## Background
A robotics club shows its work at school open days. It wants a small wooden-bodied robot on omniwheels that moves among visitors as a character, with a head and a hat. Club members will build it, open it to explain it, and repair it at a bench with hand tools. One robot is needed a year.

## Goals
- Travel in any direction, and turn on the spot, without steering first.
- Reach at least 0.45 m/s in every direction on a level floor.
- Climb a 1 in 12 ramp in every direction.
- Cross floor joints and carpet edges 2 mm high.
- Run for one hour on a charge, with the drives averaging half their rated power.
- Show its state by lights on the front.
- Let a member reach the batteries, or take off a wheel, without dismantling the drives.

## Constraints
- Supply: 12 V. Rated input of all drives together: 60 W.
- Storage: a shelf bay 480 mm wide, 420 mm deep and 520 mm high.
- Mass: 13 kg at most. One person lifts the robot by its body.
- It must survive being set down from 20 mm.
- Use is indoors, on dry, hard floors.
- A stop control must be reachable from above, clear of the hat, and work without software. It must take a 100 N blow, and stop the robot within 0.25 m on the level.
- The drives must be dead while a charger is plugged in, and must cut out within 1 s of losing commands.
- Commands come through the club's radio receiver (36 x 22 x 10 mm, 5 V, serial) and from an infrared handset.
- It carries the club's 58 mm round badge and a 155 x 40 mm name card.

# The design

## What the floor asks of the drives
I size everything at the 13 kg limit. The ramp takes 13 x 9.81 / 12 = 10.6 N. Rolling drag, assumed at 5% of the weight, adds 6.4 N, so the robot needs 17 N in its worst direction.

Each of three wheels carries 13 x 9.81 / 3 = 42.5 N. For the 20 mm set-down I take ten times that, 425 N on one wheel. The factor of ten is an assumption.

## Three wheels, and a rim without gaps

| Choice | Taken | Alternative | Why it loses |
|---|---|---|---|
| Wheels | three, at 120° | four on a rigid frame | A floor joint unloads one wheel unless there is suspension. A fourth wheel and drive add about 2 kg to an estimated 11.5 kg, which passes 13 kg. |
| Rollers | two rows of six, 30° apart | one row of six | Six rollers cover 6 x 32.6° = 196° of the rim. The wheel would drop into the gaps. |
| Wheel support | its own axle in two bearings | the gearbox's 8 mm shaft | 425 N x 63 mm on an 8 mm shaft gives 530 MPa. |
| Batteries | middle of the deck | bays between the motors | Two batteries in three bays sit off centre, behind screwed panels. |

The wheel is 185 mm across. Each roller must cover 30° of it, which takes 48 mm; 52 mm gives an overlap at every handover. The treads are barrels whose outline is the wheel's own circle, 32 mm thick in the middle and 24.5 mm at the ends.

Each roller has a U-shaped steel bracket on the edge of a hexagonal plate. A 5 mm clevis pin passes through both ears. The roller has 1.5 mm of end play, because the two bends can move the ears by up to 1.2 mm. The ears are narrower than the tread's ends, so the tread meets a step first.

## Torque and speed at each wheel
Sideways travel is the worst case for both speed and force. The rear rim then runs at the robot's full speed, and the three wheels together give 1.5 times one wheel's rim force.

| Per wheel | Needed | Available |
|---|---|---|
| Torque on the ramp | 17 / 1.5 x 0.0925 = 1.05 N m | 1.6 N m rated, 3.2 peak |
| Speed | 0.45 m/s = 46 rpm | 52 rpm = 0.50 m/s |

A bought 42 mm planetary gearmotor, 84:1 with an encoder, does this at 20 W input. Three make the 60 W. Their tails end 17 mm from the robot's centre, and would touch if they stood 7 mm further in. That sets how close the wheels can come.

## Keeping the wheel's load off the gearbox
Two 6902 bearings stand 12 mm apart in an aluminium housing, which centres on the gearbox's pilot. The gearbox's keyed shaft only turns the axle. In the set-down the outer bearing sees 425 x 55.7 / 12 = 1.97 kN, against a static rating of about 2.3 kN. The C45 axle bends with less than 100 MPa, even across the hub's keyway; the end screw's pull adds up to 86 MPa, 6.7 kN on the 78 mm² left where the groove at the end of the inner keyway widens the axle's bore.

One M6 end screw at 8 N m clamps hub, sleeve and outer bearing against the axle's collar, with about 8 / (0.2 x 0.006) = 6.7 kN. The sleeve bears on 83 mm² of the hub: 80 MPa.

Four screws clamp cover, housing, bracket and gearbox together. The wheel's load tips the 3 mm bracket with 425 N x 60 mm = 25.5 N m. Its foot alone would reach 212 MPa at the bend, so the bracket is also bolted to a folded wall that runs up to the deck and shares the moment. The wall's share is still to be worked out, as 5052-H32 yields at about 190 MPa.

## Box, head and hat
The name card sets the hood's width: 156 mm between its sides for a 155 mm card. Front and back lean in by 12°. The hood stands over two aluminium angles and is held by one screw in each. A notch in its back passes over the switches, so it fits one way round only. Three slots high in the back vent the batteries.

The head is a square tube between two plywood blocks. Under its dark windows an infrared receiver looks up and takes commands that bounce off the ceiling. The hat rests on the head and carries the badge.

## Stopping, charging and leads
The stop button faces up, behind the hat's brim. It has two break contacts: one drops three relays, the other shuts off the motor bridges. Each relay at rest lays 4.7 ohms across its motor, at 1.7 A at most, which is about rated torque. Any plug in the charge socket opens a third contact, which does the same.

Power and encoder leads rise through separate grommets. No cable crosses a turning joint. A single plug joins the hood to the controller, on a coiled cord that draws out far enough to lay the hood beside the robot.

## Pieces and processes for a single robot
At one a year no mould or press tool is worth making, so most shapes come from sheet, bar and plank.

| Pieces | Material | Process, and what it asks |
|---|---|---|
| Floor, deck, panels, hood, neck, crown | plywood | routed or sawn; 3.5 mm radius in inner corners |
| Walls, brackets, tray, bridge, angles, bearing covers | aluminium 5052-H32 | laser-cut, bent where needed; open corners, holes clear of bends |
| Roller brackets | mild steel S235 | laser-cut, bent, zinc-plated |
| Hubs, bearing housings | aluminium 6061-T6 | turned |
| Wheel plates | aluminium 6061-T6 | milled, edges tapped |
| Axles, sleeves | steel C45 | turned; journals ground |
| Treads; roller cores | TPU; acetal | turned from rod |
| Stop housing and cover | PA12 | printed from nylon powder |
| Cleats; head tube, window bar | beech; aluminium | sawn |
| Windows, name card, mats | acrylic, card, rubber, foam | laser-cut |
| Hat | felt | formed on a block |
| Circuit boards | FR4 | etched, soldered |

Gearmotors, bearings, pins, two 6 V 7 Ah lead-acid batteries, switches, lamps and connectors are bought.

## Building it and opening it again
Rollers go into their brackets, plates on to hubs, and each drive is built on its bracket. The drives are bolted to the floor and the deck is screwed to their walls. Batteries, switch panel and controller follow, then the hood and the lower panels. The wheels go on near the end, each held by its end screw. For the batteries, two screws free the hood; then, with the controller's plugs pulled, four free the bridge over them.

## Check against the brief

| Target | Verdict |
|---|---|
| Any direction, turn on the spot | met: three driven omniwheels at 120° |
| 0.45 m/s | met: 0.50 sideways, 0.58 straight ahead |
| 1 in 12 ramp | met by calculation: 1.05 of 1.6 N m |
| 2 mm joints | to be tested: about 28 N at a roller's end, against 52 N at peak torque |
| One hour at half power | to be tested: 2.7 Ah needed, about 4.2 Ah expected at that rate |
| 12 V, 60 W | met: 2 x 6 V, 3 x 20 W |
| Shelf bay | met: 429 x 376 x 461 mm in 480 x 420 x 520 mm |
| 13 kg | met by estimate: about 11.5 kg, over my own 10 kg budget; to be weighed |
| Lifting by the body | to be tested: 64 N at each angle, at most 17 MPa in the worse bend; the hood's and cleats' glue joints are not worked out |
| 20 mm set-down | to be tested: about 260 MPa in a roller pin against a yield of 400 MPa, and 1.97 of about 2.3 kN on the outer bearing; before that, the split of 25.5 N m between bracket and wall has to be calculated |
| Stop reachable, without software | met: the button's edge is over 5 mm behind the brim, and its contact cuts the relays' coils directly |
| 100 N blow | met by calculation: 100 x 38 N mm in the 2 mm switch panel just below the button's housing, about 40 MPa averaged over its width, or 140 MPa if only the 40 mm under the housing took it, against a yield of about 190 MPa |
| Stop within 0.25 m | to be tested: 13 x 0.58² / 30 = 0.15 m, with 30 N of braking at full speed that fades as the robot slows |
| Dead while charging | met: any plug shuts off the bridges and drops the relays |
| Cut-out on lost commands | to be tested: set to 0.5 s in firmware |
| Receiver, badge, card | met: drawn at 36 x 22 x 10, 58 and 155 x 40 mm |
| Infrared handset | to be tested: it needs a ceiling, and the eye board's infrared receiver isn't in the model yet |
| Lights on the front | met: four lamps |
| Batteries and wheels reachable | met: six screws to the batteries, one to each wheel |

The trade-offs, two of them still open:
- In the set-down a roller pin sees 425 x 59 / 8 N mm, about 260 MPa. Soft stainless steel yields at about 200 MPa and would take a bend, so the pin is of heat-treated steel that yields at 400 MPa or more, zinc-plated. A harder drop may still bend it, but it is a bought part and easily changed.
- The bracket ears pass only 3.7 mm above the floor.
- There is no mechanical brake, so the robot may creep on a ramp with the power off. The resting relays hold that to about 10.6 / 30 x 0.58 = 0.2 m/s, with rolling drag left out. This stays open: the club must say whether the robot may stop on a ramp; if so, the drives need power-off brakes.
- The 3.2 A motor limit lies in firmware. Should the firmware fail, a stalled motor draws 12 / 2 = 6 A, which the 10 A fuse at the battery lets through. So each motor has its own 3 A blade fuse between bridges and relay, outside the braking circuit. It carries 1.1 x 3 = 3.3 A, and opens within 5 s at twice its rating. In that time 12 x 6 x 5 = 360 J warm the winding, assumed to hold 30 g of copper, by about 31 K. A smaller overload can take minutes to open the fuse, and may still burn the motor. That hazard is open until each motor gets a thermal cut-out.
- At the full 60 W a charge lasts about 45 minutes.
- The infrared eye takes commands but gives no bearing.

design.py (build123d, millimetres) builds the pieces and their assembly, and ends with product, the parts list, where each made piece names the folder of its shop programs. Its other words: bodies: what moves as one, the first standing still; joins: how the copies of a body hold; joints: a tree, each at 0 in the pose drawn; rolls: how it runs on the floor; cables: drawn only; order: each copy with the way it comes from, and how far; show: about six seconds of the product at work; along: threaded on before the wire is fixed; yearly: how many are made in a year; spec: the ratings, loads, sizes and flows of such a product; drives: what moves each axis. Part 1 of 3:

FILE: design.py
"""A wooden three-wheeled omnidirectional robot. The front is toward -y."""
import math

from build123d import *


# ---- Stock, and holes for standard screws
PLY = 6  # the sheet's measured thickness; the grooves follow it
SHEET = 2  # aluminium, bent to an inside radius of one thickness
RELIEF = 2  # corner relief past a bend
M4, M4_CLEAR, M4_SINK, M4_DEPTH = 4, 4.5, 9, 10
M6, M6_DEPTH = 6, 10
SLOTTED_SINK = 8.4  # ISO 2009 M4
CLINCH_HOLE, TEE_NUT_HOLE, STANDOFF_HOLE = 5.4, 5.5, 4.2
WOOD_CLEAR, WOOD_SINK, WOOD_PILOT, WOOD_PILOT_DEPTH = 4, 7, 2.5, 14.5
LARGE_WASHER, END_WASHER = 1, 3  # the end washer spans the hub's bore
WOOD_FIT = 0.2
POCKET_R = 3.5  # corners that a 6 mm router bit leaves
EDGE, LEAD_IN = 0.3, 0.5
ROUNDOVER = 2  # on the deck and the hood's sides

# ---- Layout
WHEELS = {"rear wheel": 90, "left wheel": 210, "right wheel": -30}  # bearings of the axles
WHEEL_TURN = (0, 70, -4)
PANEL_WAYS = (-90, 30, 150)
WHEEL_R = 92.5
ROW_AT = (151, 185)  # from the robot's centre to the inner and the outer row
ROLLERS, STAGGER = 6, 30

# ---- Roller and its bracket
ROLLER_D, ROLLER_L = 32, 52
ROLLER_AT = WHEEL_R - ROLLER_D / 2
CORE_D, CORE_RIM_D, CORE_RIM, CORE_RAMP = 14, 16, 2, 1.5
CORE_L = ROLLER_L + 2 * CORE_RIM
TREAD_BORE = CORE_D - 0.2  # it grips the core
PIN_D, PIN_HEAD_D, PIN_HEAD_H, PIN_TAIL = 5, 8, 2, 3  # grooved clevis pin
PIN_WASHER = (10, 5.3, 1)  # ISO 7089, outside each ear
PIN_GROOVE, E_CLIP_D, E_CLIP_T = 4, 9, 0.7  # DIN 6799
PIN_HOLE = PIN_D + 0.2
END_PLAY = 1.5  # of the roller between the ears, and of the ears on the pin: the two bends move the ears by 1.2 at most, either way
FORK_T, FORK_W, FORK_TIP, FORK_CORNER = 1.5, 18, 7, 1.5  # the ears keep behind the treads, which meet a step first
FORK_SPAN = CORE_L + END_PLAY + 2 * FORK_T
PIN_SEAT = FORK_SPAN / 2 + PIN_WASHER[2]  # from the roller's middle to the pin's head
PIN_GRIP = 2 * PIN_SEAT + END_PLAY  # it ends at the groove
PIN_L = PIN_GRIP + PIN_TAIL
FORK_RISE = FORK_T + 2 + ROLLER_D / 2  # underside to axle
FORK_SCREWS = 38

# ---- Wheel plate and hub
PLATE_T, PLATE_FLAT = 8, ROLLER_AT - FORK_RISE
POCKET_D, PLATE_WEB = 92, 2.5
HUB_PILOT, HUB_PCD, HUB_SCREW_WAY = 20, 28, 90
HUB_D, HUB_BORE = 38, 12
HUB_PILOT_D = HUB_PILOT - 0.04
HUB_START = ROW_AT[0] + PLATE_T / 2 - PLATE_WEB
HUB_SPACER = ROW_AT[1] - ROW_AT[0] - PLATE_WEB
HUB_L = HUB_SPACER + 2 * PLATE_WEB
KEY_W, KEY_L, KEY_SEAT, KEYWAY, KEY_AT = 4, 16, 2.5, 1.8, 12  # DIN 6885, with its depths in axle and hub; its middle, from the hub's inner end

# ---- Drive housing
FLOOR_Z, DECK_Z = 52, 184  # underside of the floor, top of the deck
ROOM_Z, ROOM_H = FLOOR_Z + PLY, DECK_Z - FLOOR_Z - 2 * PLY
DECK_FLAT, DECK_CORNER = 132, 3
FLOOR_FLAT = 130  # behind the wheels
PANEL_W, PANEL_AT = 140, 125  # to its inner face
PANEL_GAP = 0.4  # to floor and deck
PANEL_SCREW_X, PANEL_SCREW_IN = 36, 10
CLEAT_L, CLEAT_W, CLEAT_H, HOUSING = 104, 18, 23, 2
HOUSING_SIZE = (CLEAT_W + WOOD_FIT, CLEAT_L + 2 * POCKET_R, POCKET_R)
WALL_AT, WALL_W, WALL_EDGE = PANEL_AT + SHEET, 114, 22
WALL_HOLE = 46
FLANGE_HOLE, FLANGE_HOLE_IN, FLANGE_HOLE_Z = 3, 10, (16, ROOM_H - 16)  # they stand clear of the bend
BRACKET_T, BRACKET_R, BRACKET_W, BRACKET_H, BRACKET_FOOT = 3, 4, 80, 68, 52
BRACKET_AT = PANEL_AT
BRACKET_BOLT_Y, BRACKET_BOLT_Z, FOOT_BOLT_X = 31, (22, 58), (22, 42)
SHAFT_RISE = WHEEL_R - ROOM_Z

# ---- Gearmotor. Face of the 42 mm planetary series: pilot 25, 4 x M4 on 35, 8 mm shaft with a DIN 6885 key
GEARBOX_D, GEARBOX_L, GEARBOX_PILOT, GEARBOX_PCD, GEARBOX_THREAD = 42, 44, 25, 35, 8
MOTOR_D, MOTOR_L, ENCODER_L = 38, 48, 13
SHAFT_D, SHAFT_L, SHAFT_INSIDE = 8, 20, 14
SHAFT_KEY_W, SHAFT_KEY_L, SHAFT_KEYWAY = 3, 12, 1.4
GEARBOX_AT = BRACKET_AT - BRACKET_T
LEAD_BOSS_H, LEAD_BOSS_Y = 23, 5

# ---- Wheel bearings: two 6902, in a housing that sits on the gearbox's pilot. The gearbox's shaft carries torque only
BEARING_BORE, BEARING_D, BEARING_W, INNER_RING_D, OUTER_RING_BORE = 15, 28, 7, 19.2, 19.6
CASE_D, CASE_L, CASE_SPIGOT_D, CASE_SPIGOT = 44, 20, 30, BRACKET_T - 0.2
COLLAR_D, COLLAR_L, BEARING_FLOAT = 18, 5, 0.2
SEAT_L = 2 * BEARING_W + COLLAR_L + BEARING_FLOAT
COVER_AT, COVER_HOLE = BRACKET_AT + CASE_L, 25
AXLE_START = COVER_AT - SEAT_L
HUB_SEAT = HUB_START - AXLE_START
SLEEVE_AT = 2 * BEARING_W + COLLAR_L
SLEEVE_D, SLEEVE_BORE, SLEEVE_L, SLEEVE_EDGE = 19, BEARING_BORE + 0.1, HUB_SEAT - SLEEVE_AT, 0.2
AXLE_SHOULDER = HUB_SEAT - 0.5  # it stays inside the sleeve, clear of the hub
AXLE_L = HUB_SEAT + HUB_L - 1
JOURNAL_D, STUB_D = BEARING_BORE + 0.01, HUB_BORE - 0.01  # k5 and h6
AXLE_BORE, AXLE_BORE_L = SHAFT_D + 0.1, 17.5
AXLE_KEYWAY_L, RUN_OUT_D, RUN_OUT_W = 13, 11.2, 2  # the slotting tool runs out into a groove

# ---- Hood
HOOD_W, HOOD_H, LEAN = 174, 169, 12
HOOD_FRONT = 123  # centre to the foot of the front and the back
SIDE_T, SIDE_LIP, SIDE_CORNER = 9, 6, 6
GROOVE = 4
BOARD_SPAN = HOOD_W - 2 * (SIDE_T - GROOVE)
TAN, COS = math.tan(math.radians(LEAN)), math.cos(math.radians(LEAN))
SLOPE_L = HOOD_H / COS
HOOD_SCREW_UP = 44  # this and the next are measured up the slope
STRIP_UP, STRIP_L, STRIP_W, STRIP_T = 82, 155, 40, 0.5
CHEST_TUFT_AT, CHEST_TUFT = (-3, 112), (31, 21, 16, 32)  # half width, half length, height, wisp
LAMP_UP, LAMP_X, PILOT_X, LAMP_D, PILOT_D = 145, 10.5, 21, 6, 4
LAMP_BODY, LAMP_L, LAMP_LEG = 9, 14, 1.27
BACK_SCREW_UP, NOTCH_W, NOTCH_H = 84, 116, 72
VENT_UP, VENT_L, VENT_W, VENT_PITCH, VENTS = 156, 36, 6, 48, 3  # they let the batteries' gas out
ANGLE_AT = HOOD_FRONT - PLY / COS
TOP_HALF = ANGLE_AT - HOOD_H * TAN
GROOVE_OUT, GROOVE_IN = HOOD_FRONT + WOOD_FIT / 2, ANGLE_AT - WOOD_FIT / 2

# ---- Hood angle and switch panel, which stay on the deck. Places on their legs are measured up from the knee
ANGLE_W, ANGLE_SKIRT, ANGLE_TOP_W = HOOD_W - 2 * SIDE_T - 1, 14, 120
ANGLE_FOOT, ANGLE_LEG, ANGLE_BOLT, ANGLE_NUT_UP = 34, 54, (36, 25), HOOD_SCREW_UP - PLY * TAN
CONSOLE_FOOT, CONSOLE_LEG, CONSOLE_BOLT, CONSOLE_NUT_UP = 36, 94, (62, 28), BACK_SCREW_UP - PLY * TAN
SWITCH_AT, JACK_AT, FUSE_AT, FUSE_L = (45, 40), (-45, 40), (-39, 80), 32
STOP_D, FITTING_D, FITTING_CLEAR, PANEL_NUT_T = 16, 12, 0.3, 3
STOP_UP, STOP_REACH, STOP_W, STOP_H, STOP_WALL = 47, 42, 40, 40, 3
STOP_SCREW, STOP_BOSS_D, STOP_BOSS_L, STOP_PILOT = (14, 11), 8, 14, 2.8
STOP_COLLAR_D, STOP_COLLAR_BORE, STOP_LEAD_D = 13, 5, 4
STOP_FLOOR, STOP_LIP, STOP_COVER_SCREW = STOP_WALL - STOP_H / 2, 2, (14, -23)
JAW_W, JAW_L, JAW_AT, JAW_GAP = 10, 8, 8, 0.8  # housing and cover clamp the lead between them
STOP_TABS, STOP_DEPTH = (3.5, 2.5), 27
JACK_TABS, JACK_DEPTH = {"pin": 90, "sleeve": 270, "contact": 0}, 19  # bearings of the socket's tabs
JACK_TAB_AT = 3.5

# ---- Head, set corner forward
HEAD_Y, HEAD_TURN = 25, 45
NECK_W, NECK_H, SPIGOT_H = 58, 12, 3
TUBE_W, TUBE_WALL, TUBE_R, TUBE_L = 60, 2, 4, 54
SPIGOT_W = TUBE_W - 2 * TUBE_WALL - 2 * WOOD_FIT
CROWN_W, CROWN_R, CROWN_H, CROWN_BEVEL_H, CROWN_BEVEL = 96, 10, 22, 16, 30
RIBS, RIB_PITCH, RIB_STEP = 3, 3.5, 0.8  # round the crown's bevel
WINDOW_W, WINDOW_T, BAR_W, BAR_L = 70, 3, 3, 92
WELL_W, WELL_DEPTH, HEAD_CABLE_HOLE = 54, 16, 14  # the eye's plug passes through
HEAD_BOLT_Y, POST_D, POST_SEAT = 26, 10, 2  # spacers round the head's screws carry their pull
POST_L = TUBE_L - 2 * SPIGOT_H + POST_SEAT
EYE_W, EYE_L, EYE_SCREW_Y, EYE_SPACER, EYE_PILOT, EYE_PILOT_DEPTH = 26, 48, 14, 6, 2.1, 9
NECK_Z = DECK_Z + HOOD_H
CROWN_Z = NECK_Z + NECK_H + TUBE_L
HEAD_TOP = CROWN_Z + CROWN_H
HEAD_TUFT_Y, HEAD_TUFT = 15, (38, 27, 20)

# ---- Hat. Rows of its block: height above the brim, half width, half length
HAT_Z, HAT_H, FELT = 374, 59, 2
HAT_ROWS = [(-8, 106, 106), (0, 103, 101), (16, 96, 91), (32, 88, 80), (45, 81, 70), (54, 71, 63), (59, 61, 58), (62, 53, 55)]
BADGE_D, BADGE_T, BADGE_UP, BADGE_WAY = 58, 5, 32, -86
STUDS = [(186, 9), (231, 10), (3, 22)]  # bearing, height above the brim

# ---- Batteries and their bridge
CELL_W, CELL_L, CELL_H, TERMINAL_Y, TERMINAL_H = 34, 151, 94, 68, 7
CELL_GAP = 0.4
LINER_L, LINER_H, LINER_T, LINER_SQUEEZE = 60, 13, 3, 1  # foam that takes up the batteries' tolerance of 1 mm
TRAY_RIM = LINER_T - LINER_SQUEEZE + SHEET
TRAY_W, TRAY_L = 2 * CELL_W + CELL_GAP + 2 * TRAY_RIM, CELL_L + 2 * TRAY_RIM
TRAY_H, TRAY_BOLT_Y = 20, 50
MAT_W, MAT_L, MAT_T, MAT_HOLE = 64, 147, 3, 10
PAD_W, PAD_L, PAD_T, PAD_SQUEEZE = 64, 100, 12, 4
CELL_Z = DECK_Z + SHEET + MAT_T
BRIDGE_W, BRIDGE_L, BRIDGE_FOOT = 106, 110, 19
BRIDGE_H = SHEET + MAT_T + CELL_H + PAD_T - PAD_SQUEEZE + SHEET
BRIDGE_BOLT = (64, 40)
BRIDGE_WINDOW = (76, 60, 8)  # length, height, corner
GROMMET_AT, GROMMET_HOLE, GROMMET_BORE = (58, -69), 20, 16  # the plugs pass through
RADIO_AT, RADIO_SIZE = (-58, 68), (36, 22, 10)

# ---- The hood's lead: a coiled cord, its clamp, and clips for the lamps' sleeve
CORD_D, LAMP_SLEEVE_D, EYE_SLEEVE_D = 5, 4, 3
COIL_R, COIL_PITCH, COIL_TURNS, COIL_Y = 16, 5.2, 4.5, -22
CLAMP_W, CLAMP_T, CLAMP_REACH = 10, 0.5, 12
CLIP_BASE, CLIP_L, CLIP_WALL, CLIP_X, CLIP_YS = 16, 6, 1.5, 14, (-14, -44)

# ---- Controller board
PCB_W, PCB_L, PCB_T, PCB_CORNER, PCB_HOLE, STANDOFF_L = 116, 110, 1.6, 3, 3.2, 12
PCB_Z = DECK_Z + BRIDGE_H - SHEET + STANDOFF_L
STANDOFFS = [(x, y) for x in (-41, 41) for y in (-48, 0, 48)]
# Each motor has a row: a fuse, two half bridges, a relay, and its socket at the edge
DRIVE_ROWS = {"right wheel": -39.5, "left wheel": -15.5, "rear wheel": 8.5}
DRIVER_X, DRIVER_YS = 15.5, (5.9, -5.9)
RELAY_X, RELAY_Y, RELAY_SIZE = 35.3, 6.1, (20.3, 10.3, 15.8)
MOTOR_FUSE_X, MOTOR_FUSE_HOLDER, MOTOR_FUSE_SIZE = 2, (7, 16, 9), (3.8, 10.9, 15)  # both sizes from the board up
# Sockets: x, y, turn. Only plugs that may be swapped without harm are alike. The latches of the VH plugs face out of the board
POWER_SOCKETS = {wheel: (52, y + 5, 270) for wheel, y in DRIVE_ROWS.items()}
SIGNAL_SOCKETS = {"right wheel": (-52, -33, 90), "left wheel": (-52, -15, 90), "rear wheel": (-52, 15, 90)}
BATTERY_SOCKET, PANEL_SOCKET, STOP_SOCKET, RADIO_SOCKET, HOOD_SOCKET = (28, 47, 0), (8, 48, 0), (-17, 48, 0), (-47, 33, 90), (-30, 20, 0)
MINI_FIT = dict(pitch=5.5, ends=4.1, depth=5.4, height=12.8, plug=23)  # Molex Mini-Fit Plus, 13 A
VH = dict(pitch=3.96, ends=3.9, height=9.4, plug=16.5)  # JST VH, 10 A
XH = dict(pitch=2.5, ends=4.9, depth=5.75, height=7, plug=9.8)  # JST XH, 3 A
VH_HOLE, VH_POST, VH_BASE = 1.7, 1.14, 3.2
VH_BACK, VH_FRONT, VH_LOCK, VH_LATCH, VH_CATCH = -4.8, 2, 3.7, 5.7, 7.4  # across, from the posts; the catch's height

ON = (Align.CENTER, Align.CENTER, Align.MIN)
UNDER = (Align.CENTER, Align.CENTER, Align.MAX)
FLIP = Rot(180, 0, 0)
LEG = Rot(90 - LEAN, 0, 0)  # y up the hood's slope, z out of it


def turned(x, y, angle):
    """The point x, y turned about the origin."""
    c, s = math.cos(math.radians(angle)), math.sin(math.radians(angle))
    return x * c - y * s, x * s + y * c


def four(x, y):
    return [(i * x, j * y) for i in (-1, 1) for j in (-1, 1)]


WALL_TOP_SCREWS = [(j * PANEL_SCREW_X, ROOM_H - PANEL_SCREW_IN) for j in (-1, 1)]
FLOOR_BOLTS = [turned(BRACKET_AT - x, j * BRACKET_BOLT_Y, way) for way in WHEELS.values() for x in FOOT_BOLT_X for j in (-1, 1)]
WALL_BOLTS = [(j * BRACKET_BOLT_Y, z) for z in BRACKET_BOLT_Z for j in (-1, 1)]
FACE_SCREWS = [turned(GEARBOX_PCD / 2, 0, 45 + 90 * k) for k in range(4)]
TRAY_BOLTS = [(0, -TRAY_BOLT_Y), (0, TRAY_BOLT_Y)]
ANGLE_BOLTS = [(i * x, j * (ANGLE_AT - y)) for j, (x, y) in ((-1, ANGLE_BOLT), (1, CONSOLE_BOLT)) for i in (-1, 1)]
TEE_NUTS = TRAY_BOLTS + ANGLE_BOLTS + four(*BRIDGE_BOLT)
STOP_SCREWS = [(x, STOP_UP + y) for x, y in four(*STOP_SCREW)]
STOP_COVER_SCREWS = [(i * STOP_COVER_SCREW[0], STOP_COVER_SCREW[1]) for i in (-1, 1)]
CONSOLE_HOLES = [([SWITCH_AT, JACK_AT], FITTING_D + FITTING_CLEAR), ([(0, STOP_UP)], STOP_COLLAR_D + 2 * FITTING_CLEAR), (STOP_SCREWS, WOOD_CLEAR), ([(0, CONSOLE_NUT_UP)], CLINCH_HOLE)]
VENT_XS = [VENT_PITCH * (k - (VENTS - 1) / 2) for k in range(VENTS)]
GROMMETS = [(i * GROMMET_AT[0], GROMMET_AT[1]) for i in (1, -1)]
PANEL_SCREWS = four(PANEL_SCREW_X, ROOM_H / 2 - PANEL_SCREW_IN)
HUB_SCREWS = [[turned(HUB_PCD / 2, 0, HUB_SCREW_WAY + turn + 120 * k) for k in range(3)] for turn in (STAGGER, 0)]  # inner, outer
RIB_DEPTHS = [RIB_PITCH * (k + 1) for k in range(RIBS)]
HEAD_BOLTS = [turned(0, j * HEAD_BOLT_Y, -HEAD_TURN) for j in (-1, 1)]
EYE_SCREWS = [turned(0, j * EYE_SCREW_Y, -HEAD_TURN) for j in (-1, 1)]


# ---------------------------------------------------------------- Sketches that several pieces use
def bent_section(plane, path, thickness, radius):
    """The section of a bent sheet, along its middle line."""
    with BuildSketch(plane) as section:
        with BuildLine():
            FilletPolyline(*path, radius=radius + thickness / 2)
        trace(line_width=thickness)
    return section.sketch


def hexagon(wheel_flat):
    """Outline of floor and deck: three sides for the panels, three for the wheels."""
    with BuildSketch() as outline:
        RegularPolygon(2 * DECK_FLAT, 3, rotation=PANEL_WAYS[0] + 180)
        RegularPolygon(2 * wheel_flat, 3, rotation=PANEL_WAYS[0], mode=Mode.INTERSECT)
        fillet(outline.vertices(), DECK_CORNER)
    return outline.sketch


def housings(z, count):
    """Seats for the cleats"""
    with BuildSketch(Plane.XY.offset(z)) as seats:
        with PolarLocations(PANEL_AT - CLEAT_W / 2, count, PANEL_WAYS[0]):
            RectangleRounded(*HOUSING_SIZE)
    return seats.sketch


def slope_section():
    """Section of the hood's front and back: both ends lie level when the panel leans."""
    with BuildSketch(Plane.YZ) as section:
        Polygon((0, 0), (PLY * TAN, -PLY), (SLOPE_L + PLY * TAN, -PLY), (SLOPE_L, 0), align=None)
    return section.sketch


def bracket_window():
    """Takes the bearing housing's spigot; the four screws pass by it in slots."""
    with BuildSketch() as window:
        Circle((CASE_SPIGOT_D + FITTING_CLEAR) / 2)
        with PolarLocations(GEARBOX_PCD / 4, 4, 45):
            SlotCenterToCenter(GEARBOX_PCD / 2, M4_CLEAR)
    return window.sketch


def cover_outline():
    with BuildSketch() as outline:
        Circle(CASE_D / 2)
        Circle(COVER_HOLE / 2, mode=Mode.SUBTRACT)
        with Locations(*FACE_SCREWS):
            Circle(M4_CLEAR / 2, mode=Mode.SUBTRACT)
    return outline.sketch


# ---------------------------------------------------------------- Wheel
def make_tread():
    """A barrel whose outline is the wheel's circle. It is stretched on to its core."""
    end = math.sqrt(WHEEL_R**2 - (ROLLER_L / 2) ** 2) - ROLLER_AT
    with BuildPart() as tread:
        with BuildSketch(Plane.XZ):
            with BuildLine():
                Polyline((end, ROLLER_L / 2), (TREAD_BORE / 2, ROLLER_L / 2), (TREAD_BORE / 2, -ROLLER_L / 2), (end, -ROLLER_L / 2))
                ThreePointArc((end, -ROLLER_L / 2), (ROLLER_D / 2, 0), (end, ROLLER_L / 2))
            make_face()
        revolve(axis=Axis.Z)
    return tread.part


def make_core():
    """A bobbin that runs on the pin. Its rims hold the tread, and take the thrust against the ears."""
    with BuildPart() as core:
        Cylinder(CORE_D / 2, ROLLER_L)
        with Locations(Pos(0, 0, ROLLER_L / 2), Pos(0, 0, -ROLLER_L / 2) * FLIP):
            Cylinder(CORE_RIM_D / 2, CORE_RIM, align=ON)
        ends = core.edges().filter_by(GeomType.CIRCLE).group_by(Axis.Z)
        chamfer(ends[0] + ends[-1], CORE_RAMP)
        Hole(PIN_HOLE / 2)
        chamfer(core.edges(Select.LAST).filter_by(GeomType.CIRCLE), EDGE)
    return core.part


def make_fork():
    """The U-shaped bracket of one roller. It stands on z = 0, with the pin along x."""
    ear, top = (FORK_SPAN - FORK_T) / 2, FORK_RISE + FORK_TIP
    with BuildPart() as fork:
        extrude(bent_section(Plane.XZ, [(-ear, top), (-ear, FORK_T / 2), (ear, FORK_T / 2), (ear, top)], FORK_T, FORK_T), FORK_W / 2, both=True)
        fillet(fork.edges().filter_by(Axis.X).group_by(Axis.Z)[-1], FORK_CORNER)
        with Locations(Pos(0, 0, FORK_RISE) * Rot(0, 90, 0)):
            Hole(PIN_HOLE / 2)
        with Locations((-FORK_SCREWS / 2, 0), (FORK_SCREWS / 2, 0)):
            Hole(M4_CLEAR / 2)
    return fork.part


def make_wheel_plate():
    """A hexagon that carries six forks on its edges; the pocket faces the robot."""
    with BuildPart() as plate:
        with BuildSketch():
            RegularPolygon(PLATE_FLAT, ROLLERS, major_radius=False, rotation=30)
        extrude(amount=PLATE_T / 2, both=True)
        with BuildSketch(Plane.XY.offset(-PLATE_T / 2)):
            Circle(POCKET_D / 2)
        extrude(amount=PLATE_T - PLATE_WEB, mode=Mode.SUBTRACT)
        Hole(HUB_PILOT / 2)
        chamfer(plate.edges(Select.LAST).filter_by(GeomType.CIRCLE), EDGE)
        with Locations(*HUB_SCREWS[1]):
            Hole(M4_CLEAR / 2)
        with PolarLocations(PLATE_FLAT, ROLLERS):
            with Locations(*[Pos(0, j * FORK_SCREWS / 2, 0) * Rot(0, 90, 0) for j in (-1, 1)]):
                Hole(M4 / 2, M4_DEPTH)
    return plate.part


def make_hub():
    """The spacer between the plates, with a pilot for each, keyed to the axle."""
    with BuildPart() as hub:
        Cylinder(HUB_PILOT_D / 2, HUB_L, align=ON)
        with Locations((0, 0, PLATE_WEB)):
            Cylinder(HUB_D / 2, HUB_SPACER, align=ON)
        Hole(HUB_BORE / 2)
        rims = hub.edges().filter_by(GeomType.CIRCLE)
        chamfer(rims.group_by(Axis.Z)[0] + rims.group_by(Axis.Z)[-1] + rims.filter_by(lambda e: e.radius > HUB_PILOT / 2), LEAD_IN)
        Box(HUB_BORE / 2 + KEYWAY, KEY_W, HUB_L, align=(Align.MIN, Align.CENTER, Align.MIN), mode=Mode.SUBTRACT)
        with Locations(*[Pos(x, y, PLATE_WEB) * FLIP for x, y in HUB_SCREWS[0]], *[Pos(x, y, PLATE_WEB + HUB_SPACER) for x, y in HUB_SCREWS[1]]):
            Hole(M4 / 2, M4_DEPTH)
    return hub.part


def make_wheel_axle():
    """Two journals with a collar between them, and a keyed stub for the hub. The gearbox's shaft is keyed into its inner end."""
    with BuildPart() as axle:
        Cylinder(JOURNAL_D / 2, AXLE_SHOULDER, align=ON)
        Cylinder(STUB_D / 2, AXLE_L, align=ON)
        with Locations((0, 0, BEARING_W)):
            Cylinder(COLLAR_D / 2, COLLAR_L, align=ON)
        Cylinder(AXLE_BORE / 2, AXLE_BORE_L, align=ON, mode=Mode.SUBTRACT)
        rims = axle.edges().filter_by(GeomType.CIRCLE).group_by(Axis.Z)
        chamfer(rims[0] + rims[-1] + [rims[-2].sort_by(SortBy.RADIUS)[-1]], EDGE)
        with Locations((0, 0, AXLE_KEYWAY_L)):
            Cylinder(RUN_OUT_D / 2, RUN_OUT_W, align=ON, mode=Mode.SUBTRACT)
        Box(SHAFT_D / 2 + SHAFT_KEYWAY, SHAFT_KEY_W, AXLE_KEYWAY_L, align=(Align.MIN, Align.CENTER, Align.MIN), mode=Mode.SUBTRACT)
        with BuildSketch(Plane.YZ.offset(HUB_BORE / 2)):
            with Locations((0, HUB_SEAT + KEY_AT)):
                SlotOverall(KEY_L, KEY_W, rotation=90)
        extrude(amount=-KEY_SEAT, mode=Mode.SUBTRACT)
        with Locations((0, 0, AXLE_L)):
            Hole(M6 / 2, M6_DEPTH)
    return axle.part


def make_hub_sleeve():
    """The end screw, at 8 N m, clamps hub, sleeve and outer bearing against the axle's collar"""
    with BuildPart() as sleeve:
        Cylinder(SLEEVE_D / 2, SLEEVE_L, align=ON)
        Hole(SLEEVE_BORE / 2)
        chamfer(sleeve.edges().filter_by(GeomType.CIRCLE), SLEEVE_EDGE)
    return sleeve.part


def make_bearing_housing():
    """It stands on the bracket at z = 0. One bore holds the bearings, and centres on the gearbox's pilot."""
    with BuildPart() as housing:
        Cylinder(CASE_D / 2, CASE_L, align=ON)
        Cylinder(CASE_SPIGOT_D / 2, CASE_SPIGOT, align=UNDER)
        with Locations((0, 0, CASE_L)):
            CounterBoreHole(GEARBOX_PILOT / 2, BEARING_D / 2, SEAT_L)
        rims = housing.edges().filter_by(GeomType.CIRCLE).group_by(Axis.Z)
        chamfer(rims[0] + rims[-1], LEAD_IN)
        with Locations(*FACE_SCREWS):
            Hole(M4_CLEAR / 2)
    return housing.part


def make_bearing_cover():
    with BuildPart() as cover:
        extrude(cover_outline(), SHEET)
    return cover.part


# ---------------------------------------------------------------- Drive housing
def make_floor():
    with BuildPart() as floor:
        extrude(hexagon(FLOOR_FLAT), PLY)
        extrude(housings(PLY, 3), -HOUSING, mode=Mode.SUBTRACT)
        with Locations(*[Pos(x, y, 0) * FLIP for x, y in FLOOR_BOLTS]):
            CounterSinkHole(M4_CLEAR / 2, M4_SINK / 2, counter_sink_angle=90)
    return floor.part


def make_deck():
    with BuildPart() as deck:
        extrude(hexagon(DECK_FLAT), PLY)
        fillet(deck.edges().group_by(Axis.Z)[-1], ROUNDOVER)
        extrude(housings(0, 6), HOUSING, mode=Mode.SUBTRACT)
        with Locations(*TEE_NUTS):
            Hole(TEE_NUT_HOLE / 2)
        with Locations(*GROMMETS):
            Hole(GROMMET_HOLE / 2)
    return deck.part


def make_motor_wall():
    """Its outer face is x = 0."""
    mid, side = -SHEET / 2, (WALL_W - SHEET) / 2
    with BuildPart() as wall:
        extrude(bent_section(Plane.XY, [(-WALL_EDGE, -side), (mid, -side), (mid, side), (-WALL_EDGE, side)], SHEET, SHEET), ROOM_H, dir=(0, 0, 1))
        with BuildSketch(Plane.YZ):
            with Locations((0, SHAFT_RISE)):
                Circle(WALL_HOLE / 2)
            with Locations(*WALL_BOLTS):
                Circle(M4_CLEAR / 2)
            with Locations(*WALL_TOP_SCREWS):
                Circle(WOOD_CLEAR / 2)
        extrude(amount=-SHEET, mode=Mode.SUBTRACT)
        with Locations(*[Pos(-FLANGE_HOLE_IN, 0, z) * Rot(90, 0, 0) for z in FLANGE_HOLE_Z]):
            Hole(FLANGE_HOLE / 2)
    return wall.part


def make_motor_bracket():
    """Is clamped between gearbox and bearing housing, and ties the wall to the floor."""
    mid = BRACKET_T / 2
    with BuildPart() as bracket:
        extrude(bent_section(Plane.XZ, [(-BRACKET_FOOT, mid), (-mid, mid), (-mid, BRACKET_H)], BRACKET_T, BRACKET_R), BRACKET_W / 2, both=True)
        fillet(bracket.edges().filter_by(Axis.X).group_by(Axis.Z)[-1] + bracket.edges().filter_by(Axis.Z).group_by(Axis.X)[0], BRACKET_R)
        with BuildSketch(Plane.YZ):
            with Locations((0, SHAFT_RISE)):
                add(bracket_window())
            with Locations(*WALL_BOLTS):
                Circle(CLINCH_HOLE / 2)
        extrude(amount=-BRACKET_T, mode=Mode.SUBTRACT)
        with Locations(*[(-x, j * BRACKET_BOLT_Y) for x in FOOT_BOLT_X for j in (-1, 1)]):
            Hole(CLINCH_HOLE / 2)
    return bracket.part


def make_lower_panel():
    with BuildPart() as panel:
        Box(PANEL_W, ROOM_H - 2 * PANEL_GAP, PLY, align=ON)
        with Locations(*[(x, y, PLY) for x, y in PANEL_SCREWS]):
            CounterSinkHole(WOOD_CLEAR / 2, WOOD_SINK / 2, counter_sink_angle=90)
    return panel.part


def make_cleat():
    """Its face toward the panel or the wall is z = 0; it is housed at y = 0."""
    with BuildPart() as cleat:
        Box(CLEAT_L, CLEAT_H, CLEAT_W, align=(Align.CENTER, Align.MIN, Align.MAX))
        with Locations(*[(i * PANEL_SCREW_X, HOUSING + PANEL_SCREW_IN) for i in (-1, 1)]):
            Hole(WOOD_PILOT / 2, WOOD_PILOT_DEPTH)
    return cleat.part


# ---------------------------------------------------------------- Hood
def side_outline(below=0):
    """below: carries the slopes on past the lower edge."""
    foot = HOOD_FRONT + SIDE_LIP + below * TAN
    with BuildSketch() as outline:
        with Locations((0, -below)):
            Trapezoid(2 * foot, HOOD_H + below, 90 - LEAN, align=(Align.CENTER, Align.MIN))
        fillet(outline.vertices().group_by(Axis.Y)[-1], SIDE_CORNER)
    return outline.sketch


def make_hood_side():
    """Grooved for the front and the back, rebated for the top."""
    with BuildPart() as side:
        extrude(side_outline(), SIDE_T)
        fillet(side.edges().group_by(Axis.Z)[0].sort_by(Axis.Y)[1:], ROUNDOVER)
        with BuildSketch(Plane.XY.offset(SIDE_T)):
            Trapezoid(2 * GROOVE_OUT, HOOD_H, 90 - LEAN, align=(Align.CENTER, Align.MIN))
            Trapezoid(2 * GROOVE_IN, HOOD_H - PLY, 90 - LEAN, align=(Align.CENTER, Align.MIN), mode=Mode.SUBTRACT)
        extrude(amount=-GROOVE, mode=Mode.SUBTRACT)
    return side.part


def make_hood_front():
    with BuildPart() as front:
        extrude(slope_section(), BOARD_SPAN / 2, both=True)
        with Locations((0, HOOD_SCREW_UP)):
            CounterSinkHole(M4_CLEAR / 2, SLOTTED_SINK / 2, counter_sink_angle=90)
        for x, d in ((LAMP_X, LAMP_D), (PILOT_X, PILOT_D)):
            with Locations((-x, LAMP_UP), (x, LAMP_UP)):
                Hole(d / 2)
    return front.part


def make_hood_back():
    """The notch goes over the switches and the stop's housing, so the hood fits one way round only."""
    with BuildPart() as back:
        extrude(slope_section(), BOARD_SPAN / 2, both=True)
        with Locations((0, BACK_SCREW_UP)):
            CounterSinkHole(M4_CLEAR / 2, SLOTTED_SINK / 2, counter_sink_angle=90)
        with BuildSketch():
            RectangleRounded(NOTCH_W, 2 * NOTCH_H, POCKET_R)
            with Locations(*[(x, VENT_UP) for x in VENT_XS]):
                SlotOverall(VENT_L, VENT_W)
        extrude(amount=-PLY, mode=Mode.SUBTRACT)
    return back.part


def make_hood_top():
    """Lies between front and back, which lean over its bevelled ends."""
    with BuildPart() as top:
        with BuildSketch(Plane.YZ):
            Trapezoid(2 * (TOP_HALF + PLY * TAN), PLY, 90 - LEAN, align=(Align.CENTER, Align.MIN))
        extrude(amount=BOARD_SPAN / 2, both=True)
        with Locations((0, HEAD_Y)):
            Hole(HEAD_CABLE_HOLE / 2)
            with Locations((0, -HEAD_BOLT_Y), (0, HEAD_BOLT_Y)):
                Hole(M4_CLEAR / 2)
    return top.part


def leaning_angle(foot, leg, bolt):
    """A foot on the deck, and a leg that leans with the hood. It fills the hood's width, and its taper leads the hood on."""
    mid = SHEET / 2
    knee = mid * (1 / COS + TAN)
    with BuildPart() as angle:
        extrude(bent_section(Plane.YZ, [(foot, mid), (knee, mid), turned(mid, leg, -LEAN)], SHEET, SHEET), ANGLE_W / 2, both=True)
        with BuildSketch(Plane(LEG)):
            Polygon((ANGLE_W / 2, ANGLE_SKIRT), (ANGLE_W / 2, leg), (ANGLE_TOP_W / 2, leg), align=None)
            mirror(about=Plane.YZ)
        extrude(amount=-SHEET, mode=Mode.SUBTRACT)
        with Locations((-bolt[0], bolt[1]), bolt):
            Hole(M4_CLEAR / 2, SHEET)
    return angle.part


def make_hood_angle():
    """Stands behind the front, and takes its screw."""
    with BuildPart() as angle:
        add(leaning_angle(ANGLE_FOOT, ANGLE_LEG, ANGLE_BOLT))
        with Locations(LEG * Pos(0, ANGLE_NUT_UP, 0)):
            Hole(CLINCH_HOLE / 2, SHEET)
    return angle.part


def make_switch_panel():
    """Stands behind the back, takes its screw, and carries all that is wired to the batteries."""
    with BuildPart() as panel:
        add(leaning_angle(CONSOLE_FOOT, CONSOLE_LEG, CONSOLE_BOLT))
        for places, d in CONSOLE_HOLES:
            with Locations(*[LEG * Pos(x, up, 0) for x, up in places]):
                Hole(d / 2, SHEET)
    return panel.part


def stop_block(bottom, top, inset=0):
    """The outside of the stop's housing between two heights. The origin lies on the switch panel, in the collar for the lead."""
    with BuildPart() as block:
        with BuildSketch(Plane.XY.offset(bottom)):
            SlotCenterToCenter(2 * STOP_REACH, STOP_W - 2 * inset, rotation=90)
        extrude(amount=top - bottom)
        split(bisect_by=Plane(LEG).offset(inset))
    return block.part


def lead_jaw(z, side):
    """Half of the lead's clamp, from height z to the lead. side: 1 above it, -1 below."""
    with BuildPart() as jaw:
        with Locations((0, -JAW_AT, z)):
            Box(JAW_W, JAW_L, STOP_H, align=(Align.CENTER, Align.MAX, Align.MAX if side > 0 else Align.MIN))
        split(bisect_by=Plane(LEG * Plane.XZ.location).offset(-side * JAW_GAP / 2), keep=Keep.BOTTOM if side > 0 else Keep.TOP)
        with Locations(LEG):
            Cylinder(STOP_LEAD_D / 2 - 0.1, STOP_REACH, align=ON, mode=Mode.SUBTRACT)
    return jaw.part


def make_stop_housing():
    """Holds the stop button face up, out beyond the hat's brim."""
    ceiling = STOP_H / 2 - STOP_WALL
    with BuildPart() as housing:
        add(stop_block(STOP_FLOOR, STOP_H / 2))
        fillet(housing.edges().group_by(Axis.Z)[-1].sort_by(Axis.Y)[:-1], ROUNDOVER)
        add(stop_block(STOP_FLOOR, ceiling, STOP_WALL), mode=Mode.SUBTRACT)
        with Locations(*[LEG * Pos(x, y, 0) for x, y in four(*STOP_SCREW)]):
            Cylinder(STOP_BOSS_D / 2, STOP_BOSS_L, align=ON)
            Cylinder(STOP_PILOT / 2, STOP_BOSS_L - 2, align=ON, mode=Mode.SUBTRACT)
        with Locations(*[(x, y, STOP_FLOOR + STOP_LIP) for x, y in STOP_COVER_SCREWS]):
            Cylinder(STOP_BOSS_D / 2, ceiling - STOP_FLOOR - STOP_LIP, align=ON)
            Cylinder(STOP_PILOT / 2, STOP_BOSS_L - 2, align=ON, mode=Mode.SUBTRACT)
        add(lead_jaw(ceiling, 1))
        with Locations(LEG):
            Cylinder(STOP_COLLAR_D / 2, 2 * SHEET, align=UNDER)
            Cylinder(STOP_COLLAR_BORE / 2, 4 * SHEET, mode=Mode.SUBTRACT)
        with Locations((0, -STOP_REACH)):
            Hole((STOP_D + FITTING_CLEAR) / 2)
    return housing.part


def make_stop_cover():
    """Shuts the housing from below. Its spigot goes up between the walls"""
    with BuildPart() as cover:
        add(stop_block(-STOP_H / 2, STOP_FLOOR))
        fillet(cover.edges().group_by(Axis.Z)[0].sort_by(Axis.Y)[:-1], ROUNDOVER)
        add(stop_block(STOP_FLOOR, STOP_FLOOR + STOP_LIP, STOP_WALL + FITTING_CLEAR))
        chamfer(cover.edges().group_by(Axis.Z)[-1], LEAD_IN)
        add(lead_jaw(STOP_FLOOR + STOP_LIP, -1))
        with Locations(*STOP_COVER_SCREWS):
            Hole(WOOD_CLEAR / 2)
    return cover.part


def make_name_strip():
    with BuildPart() as strip:
        Box(STRIP_L, STRIP_W, STRIP_T, align=ON)
    return strip.part


# ---------------------------------------------------------------- Head and hat
def make_neck():
    with BuildPart() as neck:
        with BuildSketch():
            RectangleRounded(NECK_W, NECK_W, 1)
        extrude(amount=NECK_H)
        with BuildSketch(Plane.XY.offset(NECK_H)):
            RectangleRounded(SPIGOT_W, SPIGOT_W, TUBE_R - TUBE_WALL)
        extrude(amount=SPIGOT_H)
        Hole(HEAD_CABLE_HOLE / 2)
        with Locations(*[(x, y, NECK_H + SPIGOT_H) for x, y in HEAD_BOLTS]):
            CounterBoreHole(M4_CLEAR / 2, (POST_D + WOOD_FIT) / 2, POST_SEAT)
    return neck.part


def make_head_tube():
    with BuildPart() as tube:
        with BuildSketch():
            RectangleRounded(TUBE_W, TUBE_W, TUBE_R)
            RectangleRounded(TUBE_W - 2 * TUBE_WALL, TUBE_W - 2 * TUBE_WALL, TUBE_R - TUBE_WALL, mode=Mode.SUBTRACT)
        extrude(amount=TUBE_L)
    return tube.part


def rib_outline(depth):
    """The foot of one step in the crown's bevel, so far below the top."""
    inset = (CROWN_BEVEL_H - depth) * math.tan(math.radians(CROWN_BEVEL)) + RIB_STEP
    with BuildSketch() as outline:
        RectangleRounded(CROWN_W - 2 * inset, CROWN_W - 2 * inset, CROWN_R - inset)
    return outline.sketch


def make_crown():
    """The bevelled and ribbed top of the head, with a rebate for the windows and a well for the eye."""
    with BuildPart() as crown:
        with BuildSketch():
            RectangleRounded(CROWN_W, CROWN_W, CROWN_R)
        extrude(amount=CROWN_H - CROWN_BEVEL_H)
        extrude(crown.faces().sort_by(Axis.Z)[-1], CROWN_BEVEL_H, taper=CROWN_BEVEL)
        for depth in RIB_DEPTHS:
            with BuildSketch(Plane.XY.offset(CROWN_H - depth)):
                Rectangle(CROWN_W, CROWN_W)
                add(rib_outline(depth), mode=Mode.SUBTRACT)
            extrude(amount=RIB_PITCH, mode=Mode.SUBTRACT)
        with BuildSketch():
            RectangleRounded(SPIGOT_W, SPIGOT_W, TUBE_R - TUBE_WALL)
        extrude(amount=-SPIGOT_H)
        for width, depth in ((WINDOW_W, WINDOW_T), (WELL_W, WELL_DEPTH)):
            with BuildSketch(Plane.XY.offset(CROWN_H)):
                RectangleRounded(width, width, POCKET_R)
            extrude(amount=-depth, mode=Mode.SUBTRACT)
        Hole(HEAD_CABLE_HOLE / 2)
        with Locations(*HEAD_BOLTS):
            Hole(TEE_NUT_HOLE / 2)
        with Locations(*[(x, y, CROWN_H - WELL_DEPTH) for x, y in EYE_SCREWS]):
            Hole(EYE_PILOT / 2, EYE_PILOT_DEPTH)
    return crown.part


def window_outline():
    """Half of the rebate, to the right of the bar."""
    with BuildSketch() as outline:
        RectangleRounded(WINDOW_W - 2 * WOOD_FIT, WINDOW_W - 2 * WOOD_FIT, POCKET_R, rotation=HEAD_TURN)
        with Locations((BAR_W / 2 + 0.1, 0)):
            Rectangle(WINDOW_W, 2 * WINDOW_W, align=(Align.MIN, Align.CENTER), mode=Mode.INTERSECT)
    return outline.sketch


def make_window():
    with BuildPart() as window:
        extrude(window_outline(), WINDOW_T)
    return window.part


def make_window_bar():
    with BuildPart() as bar:
        Box(BAR_W, BAR_L, WINDOW_T, align=ON)
    return bar.part


def hat_block(felt=0):
    """The block that the hat is shaped on, grown by so much felt."""
    with BuildPart() as block:
        for k, (z, *halves) in enumerate(HAT_ROWS):
            below, above = HAT_ROWS[max(k - 1, 0)], HAT_ROWS[min(k + 1, len(HAT_ROWS) - 1)]
            flare = [math.atan2(below[i] - above[i], above[0] - below[0]) for i in (1, 2)]
            with BuildSketch(Plane.XY.offset(z)):
                Ellipse(*[half + felt / math.cos(angle) for half, angle in zip(halves, flare)])
        loft()
    return block.part


def make_hat():
    """Its crown is open, and lies on the four corners of the head."""
    with BuildPart() as hat:
        add(hat_block(FELT))
        add(hat_block(), mode=Mode.SUBTRACT)
        split(bisect_by=Plane.XY, keep=Keep.TOP)
        split(bisect_by=Plane.XY.offset(HAT_H), keep=Keep.BOTTOM)
    return hat.part


# ---------------------------------------------------------------- Battery mount and boards
def make_tray():
    mid, clear = SHEET / 2, 2 * SHEET + RELIEF
    with BuildPart() as tray:
        for plane, across, along in ((Plane.XZ, TRAY_W, TRAY_L), (Plane.YZ, TRAY_L, TRAY_W)):
            rim = across / 2 - mid
            extrude(bent_section(plane, [(-rim, TRAY_H), (-rim, mid), (rim, mid), (rim, TRAY_H)], SHEET, SHEET), along / 2 - clear, both=True)
        with Locations(*TRAY_BOLTS):
            Hole(M4_CLEAR / 2)
    return tray.part


def make_mat():
    with BuildPart() as mat:
        Box(MAT_W, MAT_L, MAT_T, align=ON)
        with Locations(*TRAY_BOLTS):
            Hole(MAT_HOLE / 2)
    return mat.part


def make_liner():
    with BuildPart() as liner:
        Box(LINER_L, LINER_H, LINER_T, align=(Align.CENTER, Align.MAX, Align.MIN))
    return liner.part


def make_pad():
    """Soft foam: 15 kPa at a third of its thickness, 100 N on the batteries."""
    with BuildPart() as pad:
        Box(PAD_W, PAD_L, PAD_T, align=ON)
    return pad.part


def make_bridge():
    """Straps the batteries down, and carries the controller."""
    mid, leg, toe = SHEET / 2, (BRIDGE_W - SHEET) / 2, BRIDGE_W / 2 + BRIDGE_FOOT
    with BuildPart() as bridge:
        path = [(-toe, mid), (-leg, mid), (-leg, BRIDGE_H - mid), (leg, BRIDGE_H - mid), (leg, mid), (toe, mid)]
        extrude(bent_section(Plane.XZ, path, SHEET, SHEET), BRIDGE_L / 2, both=True)
        with BuildSketch(Plane.YZ):
            with Locations((0, BRIDGE_H / 2)):
                RectangleRounded(*BRIDGE_WINDOW)
        extrude(amount=toe, both=True, mode=Mode.SUBTRACT)
        with Locations(*four(*BRIDGE_BOLT)):
            Hole(M4_CLEAR / 2)
        with Locations(*STANDOFFS):
            Hole(STANDOFF_HOLE / 2)
    return bridge.part


def make_controller_board():
    with BuildPart() as board:
        with BuildSketch():
            RectangleRounded(PCB_W, PCB_L, PCB_CORNER)
            with Locations(*STANDOFFS):
                Circle(PCB_HOLE / 2, mode=Mode.SUBTRACT)
            for ways, places in ((2, POWER_SOCKETS.values()), (5, [PANEL_SOCKET])):
                with Locations(*[Location((x, y), turn) for x, y, turn in places]):
                    with GridLocations(VH["pitch"], 0, ways, 1):
                        Circle(VH_HOLE / 2, mode=Mode.SUBTRACT)
        extrude(amount=PCB_T)
    return board.part


def make_eye_board():
    with BuildPart() as board:
        with BuildSketch():
            RectangleRounded(EYE_W, EYE_L, PCB_CORNER)
            with Locations((0, -EYE_SCREW_Y), (0, EYE_SCREW_Y)):
                Circle(PCB_HOLE / 2, mode=Mode.SUBTRACT)
        extrude(amount=PCB_T)
    return board.part


# ---------------------------------------------------------------- Bought units
def make_gearbox():
    """Its face is z = 0. The shaft runs in two shielded ball bearings inside it."""
    with BuildPart() as gearbox:
        Cylinder(GEARBOX_D / 2, GEARBOX_L, align=UNDER)
        Cylinder(GEARBOX_PILOT / 2 - 0.01, 2, align=ON)
        chamfer(gearbox.edges().group_by(Axis.Z)[-1] + gearbox.edges().group_by(Axis.Z)[0], LEAD_IN)
        with Locations((0, 0, -8), (0, 0, 8 - GEARBOX_L)):  # seams between ring gear and end plates
            Cylinder(GEARBOX_D / 2, 0.6, mode=Mode.SUBTRACT)
            Cylinder(GEARBOX_D / 2 - 0.4, 0.6)
        Hole(SHAFT_D / 2 + 0.02, SHAFT_INSIDE)
        with Locations(*FACE_SCREWS):
            Hole(M4 / 2, GEARBOX_THREAD - 1)
    return gearbox.part


def make_output_shaft():
    with BuildPart() as shaft:
        with Locations((0, 0, -SHAFT_INSIDE)):
            Cylinder(SHAFT_D / 2 - 0.01, SHAFT_INSIDE + SHAFT_L, align=ON)
        chamfer(shaft.edges().group_by(Axis.Z)[-1], EDGE)
        with BuildSketch(Plane.YZ):
            with Locations((0, SHAFT_L / 2)):
                SlotOverall(SHAFT_KEY_L, SHAFT_KEY_W - 0.02, rotation=90)
        extrude(amount=SHAFT_D / 2 + SHAFT_KEYWAY - 0.2)
    return shaft.part


def make_motor():
    with BuildPart() as motor:
        Cylinder(MOTOR_D / 2, MOTOR_L, align=UNDER)
        fillet(motor.edges().group_by(Axis.Z)[-1], 1.5)
        with Locations((0, 0, 8 - MOTOR_L)):
            with PolarLocations(MOTOR_D / 2, 4, 45):  # cooling slots at the brushes
                Box(3, 8, 4, mode=Mode.SUBTRACT)
    return motor.part


def make_encoder():
    """The cap on the motor's tail, over magnet and Hall board. Both leads leave by its boss."""
    with BuildPart() as encoder:
        Cylinder(MOTOR_D / 2, ENCODER_L, align=UNDER)
        fillet(encoder.edges().group_by(Axis.Z)[0], 2)
        with Locations((0, 0, -ENCODER_L / 2)):
            Box(LEAD_BOSS_H, 4 * LEAD_BOSS_Y, 7, align=(Align.MAX, Align.CENTER, Align.CENTER))
    return encoder.part


def make_battery():
    """6 V 7 Ah, with a 4.8 mm tab at each end; plus is toward +y."""
    with BuildPart() as battery:
        Box(CELL_W, CELL_L, CELL_H, align=ON)
        fillet(battery.edges().filter_by(Axis.Z), 2)
        with Locations((0, -TERMINAL_Y, CELL_H), (0, TERMINAL_Y, CELL_H)):
            Box(10, 8, 1, align=ON)
            Box(4.8, 0.8, TERMINAL_H, align=ON)
    return battery.part


def make_radio():
    with BuildPart() as radio:
        Box(*RADIO_SIZE, align=ON)
        fillet(radio.edges().filter_by(Axis.Z), 2)
    return radio.part


def make_motor_driver():
    """A half bridge in a TO-263 case with seven legs; its tab is soldered to the board."""
    with BuildPart() as chip:
        with Locations((1.9, 0)):
            Box(9.2, 10, 4.4, align=ON)
        Box(7.5, 8.5, 1.3, align=(Align.MIN, Align.CENTER, Align.MIN))
        with GridLocations(0, 1.27, 1, 7):
            Box(7.5, 0.6, 0.5, align=(Align.MAX, Align.CENTER, Align.MIN))
    return chip.part


def make_relay():
    """Its pins are left off"""
    with BuildPart() as relay:
        Box(*RELAY_SIZE, align=ON)
        fillet(relay.edges().filter_by(Axis.Z), LEAD_IN)
    return relay.part


def make_motor_fuse():
    """A mini blade fuse in its holder. The holder's pins are left off"""
    with BuildPart() as fuse:
        Box(*MOTOR_FUSE_HOLDER, align=ON)
        Box(*MOTOR_FUSE_SIZE, align=ON)
    return fuse.part

def vh_socket(ways):
    """An open header: a base, square posts, and toward +y the wall that the plug's latch hooks behind. Its tails are left off"""
    length, wall = (ways - 1) * VH["pitch"] + VH["ends"], VH_LOCK - 0.5
    with BuildPart() as header:
        with Locations((0, VH_BACK)):
            Box(length, VH_FRONT - VH_BACK, VH_BASE, align=(Align.CENTER, Align.MIN, Align.MIN))
        with GridLocations(VH["pitch"], 0, ways, 1):
            Box(VH_POST, VH_POST, VH["height"], align=ON)
        with BuildSketch(Plane.YZ):
            Polygon((VH_FRONT, 0), (wall, 0), (wall, VH_CATCH), (VH_LOCK, VH_CATCH + 0.4), (wall, VH["height"]), (VH_FRONT, VH["height"]), align=None)
        extrude(amount=length / 2 - 1.2, both=True)
    return header.part


def vh_plug(ways):
    """The housing over the posts. Its latch lies outside the header's wall, and opens when its top is pressed."""
    length, top, arm = (ways - 1) * VH["pitch"] + VH["ends"], VH["plug"], VH_LOCK + 0.1
    with BuildPart() as housing:
        with Locations((0, VH_BACK, VH_BASE)):
            Box(length, VH_FRONT - VH_BACK - 0.1, top - VH_BASE, align=(Align.CENTER, Align.MIN, Align.MIN))
        with GridLocations(VH["pitch"], 0, ways, 1):
            Box(VH_POST + 0.1, VH_POST + 0.1, VH["height"] + 1, align=ON, mode=Mode.SUBTRACT)
        with BuildSketch(Plane.YZ):
            Polygon((arm, top), (arm, VH_CATCH + 0.35), (arm - 0.5, VH_CATCH - 0.05), (arm, VH_CATCH - 1.6), (arm + 0.9, VH_CATCH - 1.6), (arm + 0.9, top - 3), (VH_LATCH, top), align=None)
            with Locations((arm, top - 4)):
                Rectangle(arm - 1, 1.2, align=(Align.MAX, Align.MIN))
        extrude(amount=2, both=True)
    return housing.part


def socket(ways, pitch, ends, depth, height, plug):
    """A shrouded header with a key slot and a window for the plug's catch. Its pins are left off"""
    length = (ways - 1) * pitch + ends
    with BuildPart() as header:
        Box(length, depth, height, align=ON)
        with Locations((0, 0, 2)):
            Box(length - 1.6, depth - 1.6, height, align=ON, mode=Mode.SUBTRACT)
            Box(1.6, depth, height, align=(Align.CENTER, Align.MIN, Align.MIN), mode=Mode.SUBTRACT)
        with Locations((0, -depth / 2, height - 2)):
            Box(2.2, 2, 1.8, mode=Mode.SUBTRACT)
    return header.part


def plug(ways, pitch, ends, depth, height, plug):
    """The keyed housing that goes into it; its catch is ramped both ways."""
    length = (ways - 1) * pitch + ends
    with BuildPart() as housing:
        with Locations((0, 0, 2)):
            Box(length - 1.7, depth - 1.7, plug - 2, align=ON)
            Box(1.4, depth / 2, plug - 2, align=(Align.CENTER, Align.MIN, Align.MIN))
        with Locations((0, 0, plug)):
            Box(length, depth - 1.7, 1, align=UNDER)
        with BuildSketch(Plane.YZ):
            with Locations((0.85 - depth / 2, height - 2)):
                Polygon((0, -0.8), (0, 0.8), (-0.45, 0.45), (-0.45, 0.2), align=None)
        extrude(amount=1, both=True)
    return housing.part


def make_stop_button():
    """This and the next two: the panel's outer face is z = 0."""
    with BuildPart() as button:
        with Locations((0, 0, 9)):
            Cylinder(15, 9, align=ON)
        fillet(button.edges().group_by(Axis.Z)[-1], 5)
        Cylinder(6, 9, align=ON)
        Cylinder(10, 3, align=ON)
        Cylinder(STOP_D / 2, 14, align=UNDER)
        Cylinder(6.5, 22, align=UNDER)
        with Locations(*[(x, y, -STOP_DEPTH) for x, y in four(*STOP_TABS)]):  # a pair of tabs for each contact
            Box(0.6, 2.8, 5, align=ON)
    return button.part


def make_main_switch():
    with BuildPart() as switch:
        with Locations((0, 0, -SHEET)):
            Box(15, 28, 18, align=UNDER)
            Cylinder(FITTING_D / 2, SHEET + 7, align=ON)
        with Locations((0, -9, -SHEET - 18), (0, 9, -SHEET - 18)):
            Box(6.3, 0.8, 7, align=UNDER)
        with Locations(Pos(0, 0, 5) * Rot(-9, 0, 0)):
            Cone(1.7, 2.5, 18, align=ON)
    return switch.part


def make_charge_socket():
    """Its third tab lies on the sleeve's spring, until a plug lifts that off."""
    with BuildPart() as jack:
        Cylinder(7, 2, align=ON)
        Cylinder(FITTING_D / 2, 13, align=UNDER)
        Hole(2.85, 8)
        with Locations((0, 0, -8)):
            Cylinder(1, 8, align=ON)
        with Locations(*[Rot(0, 0, bearing) * Pos(JACK_TAB_AT, 0, -JACK_DEPTH) for bearing in JACK_TABS.values()]):
            Box(0.6, 3, 6, align=ON)
    return jack.part


def make_fuse_holder():
    """Its back is z = 0. A lead leaves at each side, and the cap over the fuse pulls off toward +y."""
    with BuildPart() as holder:
        Box(FUSE_L - 4, 16, 12, align=ON)
        with Locations((0, 8, 6)):
            Box(FUSE_L - 8, 14, 10, align=(Align.CENTER, Align.MIN, Align.CENTER))
        fillet(holder.edges().filter_by(Axis.Z).group_by(Axis.Y)[-1], 3)
        with Locations((0, 0, 6)):
            Cylinder(2.5, FUSE_L, rotation=(0, 90, 0))
    return holder.part


def panel_nut(d):
    with BuildPart() as nut:
        with BuildSketch():
            RegularPolygon(d / 2 + 2, 6, major_radius=False)
            Circle(d / 2, mode=Mode.SUBTRACT)
        extrude(amount=PANEL_NUT_T)
    return nut.part


def lamp(d):
    """An indicator lamp: lens, bezel, body and two legs."""
    with BuildPart() as light:
        Cylinder(d / 2 - 0.5, d / 2 + 0.5, align=ON)
        fillet(light.edges().group_by(Axis.Z)[-1], d / 2 - 0.7)
        Cylinder(d / 2 + 0.8, 1, align=ON)
        Cylinder(d / 2 - 0.05, LAMP_BODY, align=UNDER)
        with Locations((0, -LAMP_LEG), (0, LAMP_LEG)):
            Box(0.5, 0.5, LAMP_L, align=UNDER)
    return light.part


def make_grommet():
    with BuildPart() as grommet:
        Cylinder(GROMMET_HOLE / 2, PLY, align=ON)
        with Locations((0, 0, PLY), (0, 0, -2)):
            Cylinder(GROMMET_HOLE / 2 + 2, 2, align=ON)
        Hole(GROMMET_BORE / 2)
        rims = grommet.edges().filter_by(GeomType.CIRCLE).group_by(Axis.Z)
        fillet(rims[0] + rims[-1], 1)
    return grommet.part


def make_cord_clamp():
    """A P-clip, drawn shut on the cord, which runs along y. Its two tabs stand on z = 0, round the screw."""
    loop = CORD_D / 2 + CLAMP_T
    with BuildPart() as clamp:
        with BuildSketch():
            Circle(CLAMP_W / 2)
            Rectangle(CLAMP_REACH, CLAMP_W, align=(Align.MAX, Align.CENTER))
            Circle(M4_CLEAR / 2, mode=Mode.SUBTRACT)
        extrude(amount=2 * CLAMP_T)
        with Locations(Pos(-CLAMP_REACH, 0, loop) * Rot(90, 0, 0)):
            Cylinder(loop, CLAMP_W)
            Hole(CORD_D / 2)
    return clamp.part


def make_cable_clip():
    """Its sticky face is z = 0. The sleeve runs along y, and is gripped once it is pressed through the slit."""
    middle = CLIP_WALL + LAMP_SLEEVE_D / 2
    with BuildPart() as clip:
        Box(CLIP_BASE, CLIP_BASE, CLIP_WALL, align=ON)
        with BuildSketch(Plane.XZ):
            with Locations((0, middle)):
                RectangleRounded(2 * middle, 2 * middle, CLIP_WALL)
                Circle(LAMP_SLEEVE_D / 2, mode=Mode.SUBTRACT)
                Rectangle(0.6 * LAMP_SLEEVE_D, middle, align=(Align.CENTER, Align.MIN), mode=Mode.SUBTRACT)
        extrude(amount=CLIP_L / 2, both=True)
    return clip.part


def tuft(half_x, half_y, height, wisp=0):
    """A puff of fur with uneven locks. With wisp, one long lock trails to the left."""
    tiers = [(0, 0.7, 0.5), (0.15, 0.95, 1), (0.35, 1, 0.9), (0.6, 0.88, 0.4), (0.8, 0.68, 0.1), (0.95, 0.38, 0), (1, 0.1, 0)]  # height, size, share of the wisp
    with BuildPart() as fur:
        for z, size, trail in tiers:
            points = []
            for angle in range(0, 360, 6):
                a = math.radians(angle)
                x, y = turned(size * (0.9 + 0.06 * math.sin(5 * a + 2 * z) + 0.05 * math.sin(13 * a + 3 * z)), 0, angle)
                points.append((x * half_x - wisp * trail * math.exp(-((angle - 174) / 13) ** 2), y * half_y))
            with BuildSketch(Plane.XY.offset(z * height)):
                with BuildLine():
                    Spline(*points, periodic=True)
                make_face()
        loft(ruled=True)
    return fur.part


def button(d, height):
    """A domed button. The pin on its back is left off"""
    with BuildPart() as dome:
        with BuildSketch(Plane.XZ):
            with BuildLine():
                Polyline((0, height), (0, 0), (d / 2, 0), (d / 2, height / 2))
                TangentArc((0, height), (d / 2, height / 2), tangent=(1, 0))
            make_face()
        revolve(axis=Axis.Z)
    return dome.part


# ---------------------------------------------------------------- Standard parts
def ring(d, bore, height):
    with BuildPart() as tube:
        Cylinder(d / 2, height, align=ON)
        Hole(bore / 2)
    return tube.part


def flanged(d, bore, length, flange_d, flange):
    """Tee nut or clinch nut: the flange stands on z = 0, the barrel points down. Prongs and serrations are left off"""
    with BuildPart() as bush:
        Cylinder(flange_d / 2, flange, align=ON)
        Cylinder(d / 2, length, align=UNDER)
        Hole(bore / 2)
    return bush.part


def make_outer_ring():
    with BuildPart() as outer:
        add(ring(BEARING_D, OUTER_RING_BORE, BEARING_W))
        chamfer(outer.edges().filter_by(GeomType.CIRCLE).group_by(SortBy.RADIUS)[-1], EDGE)
    return outer.part
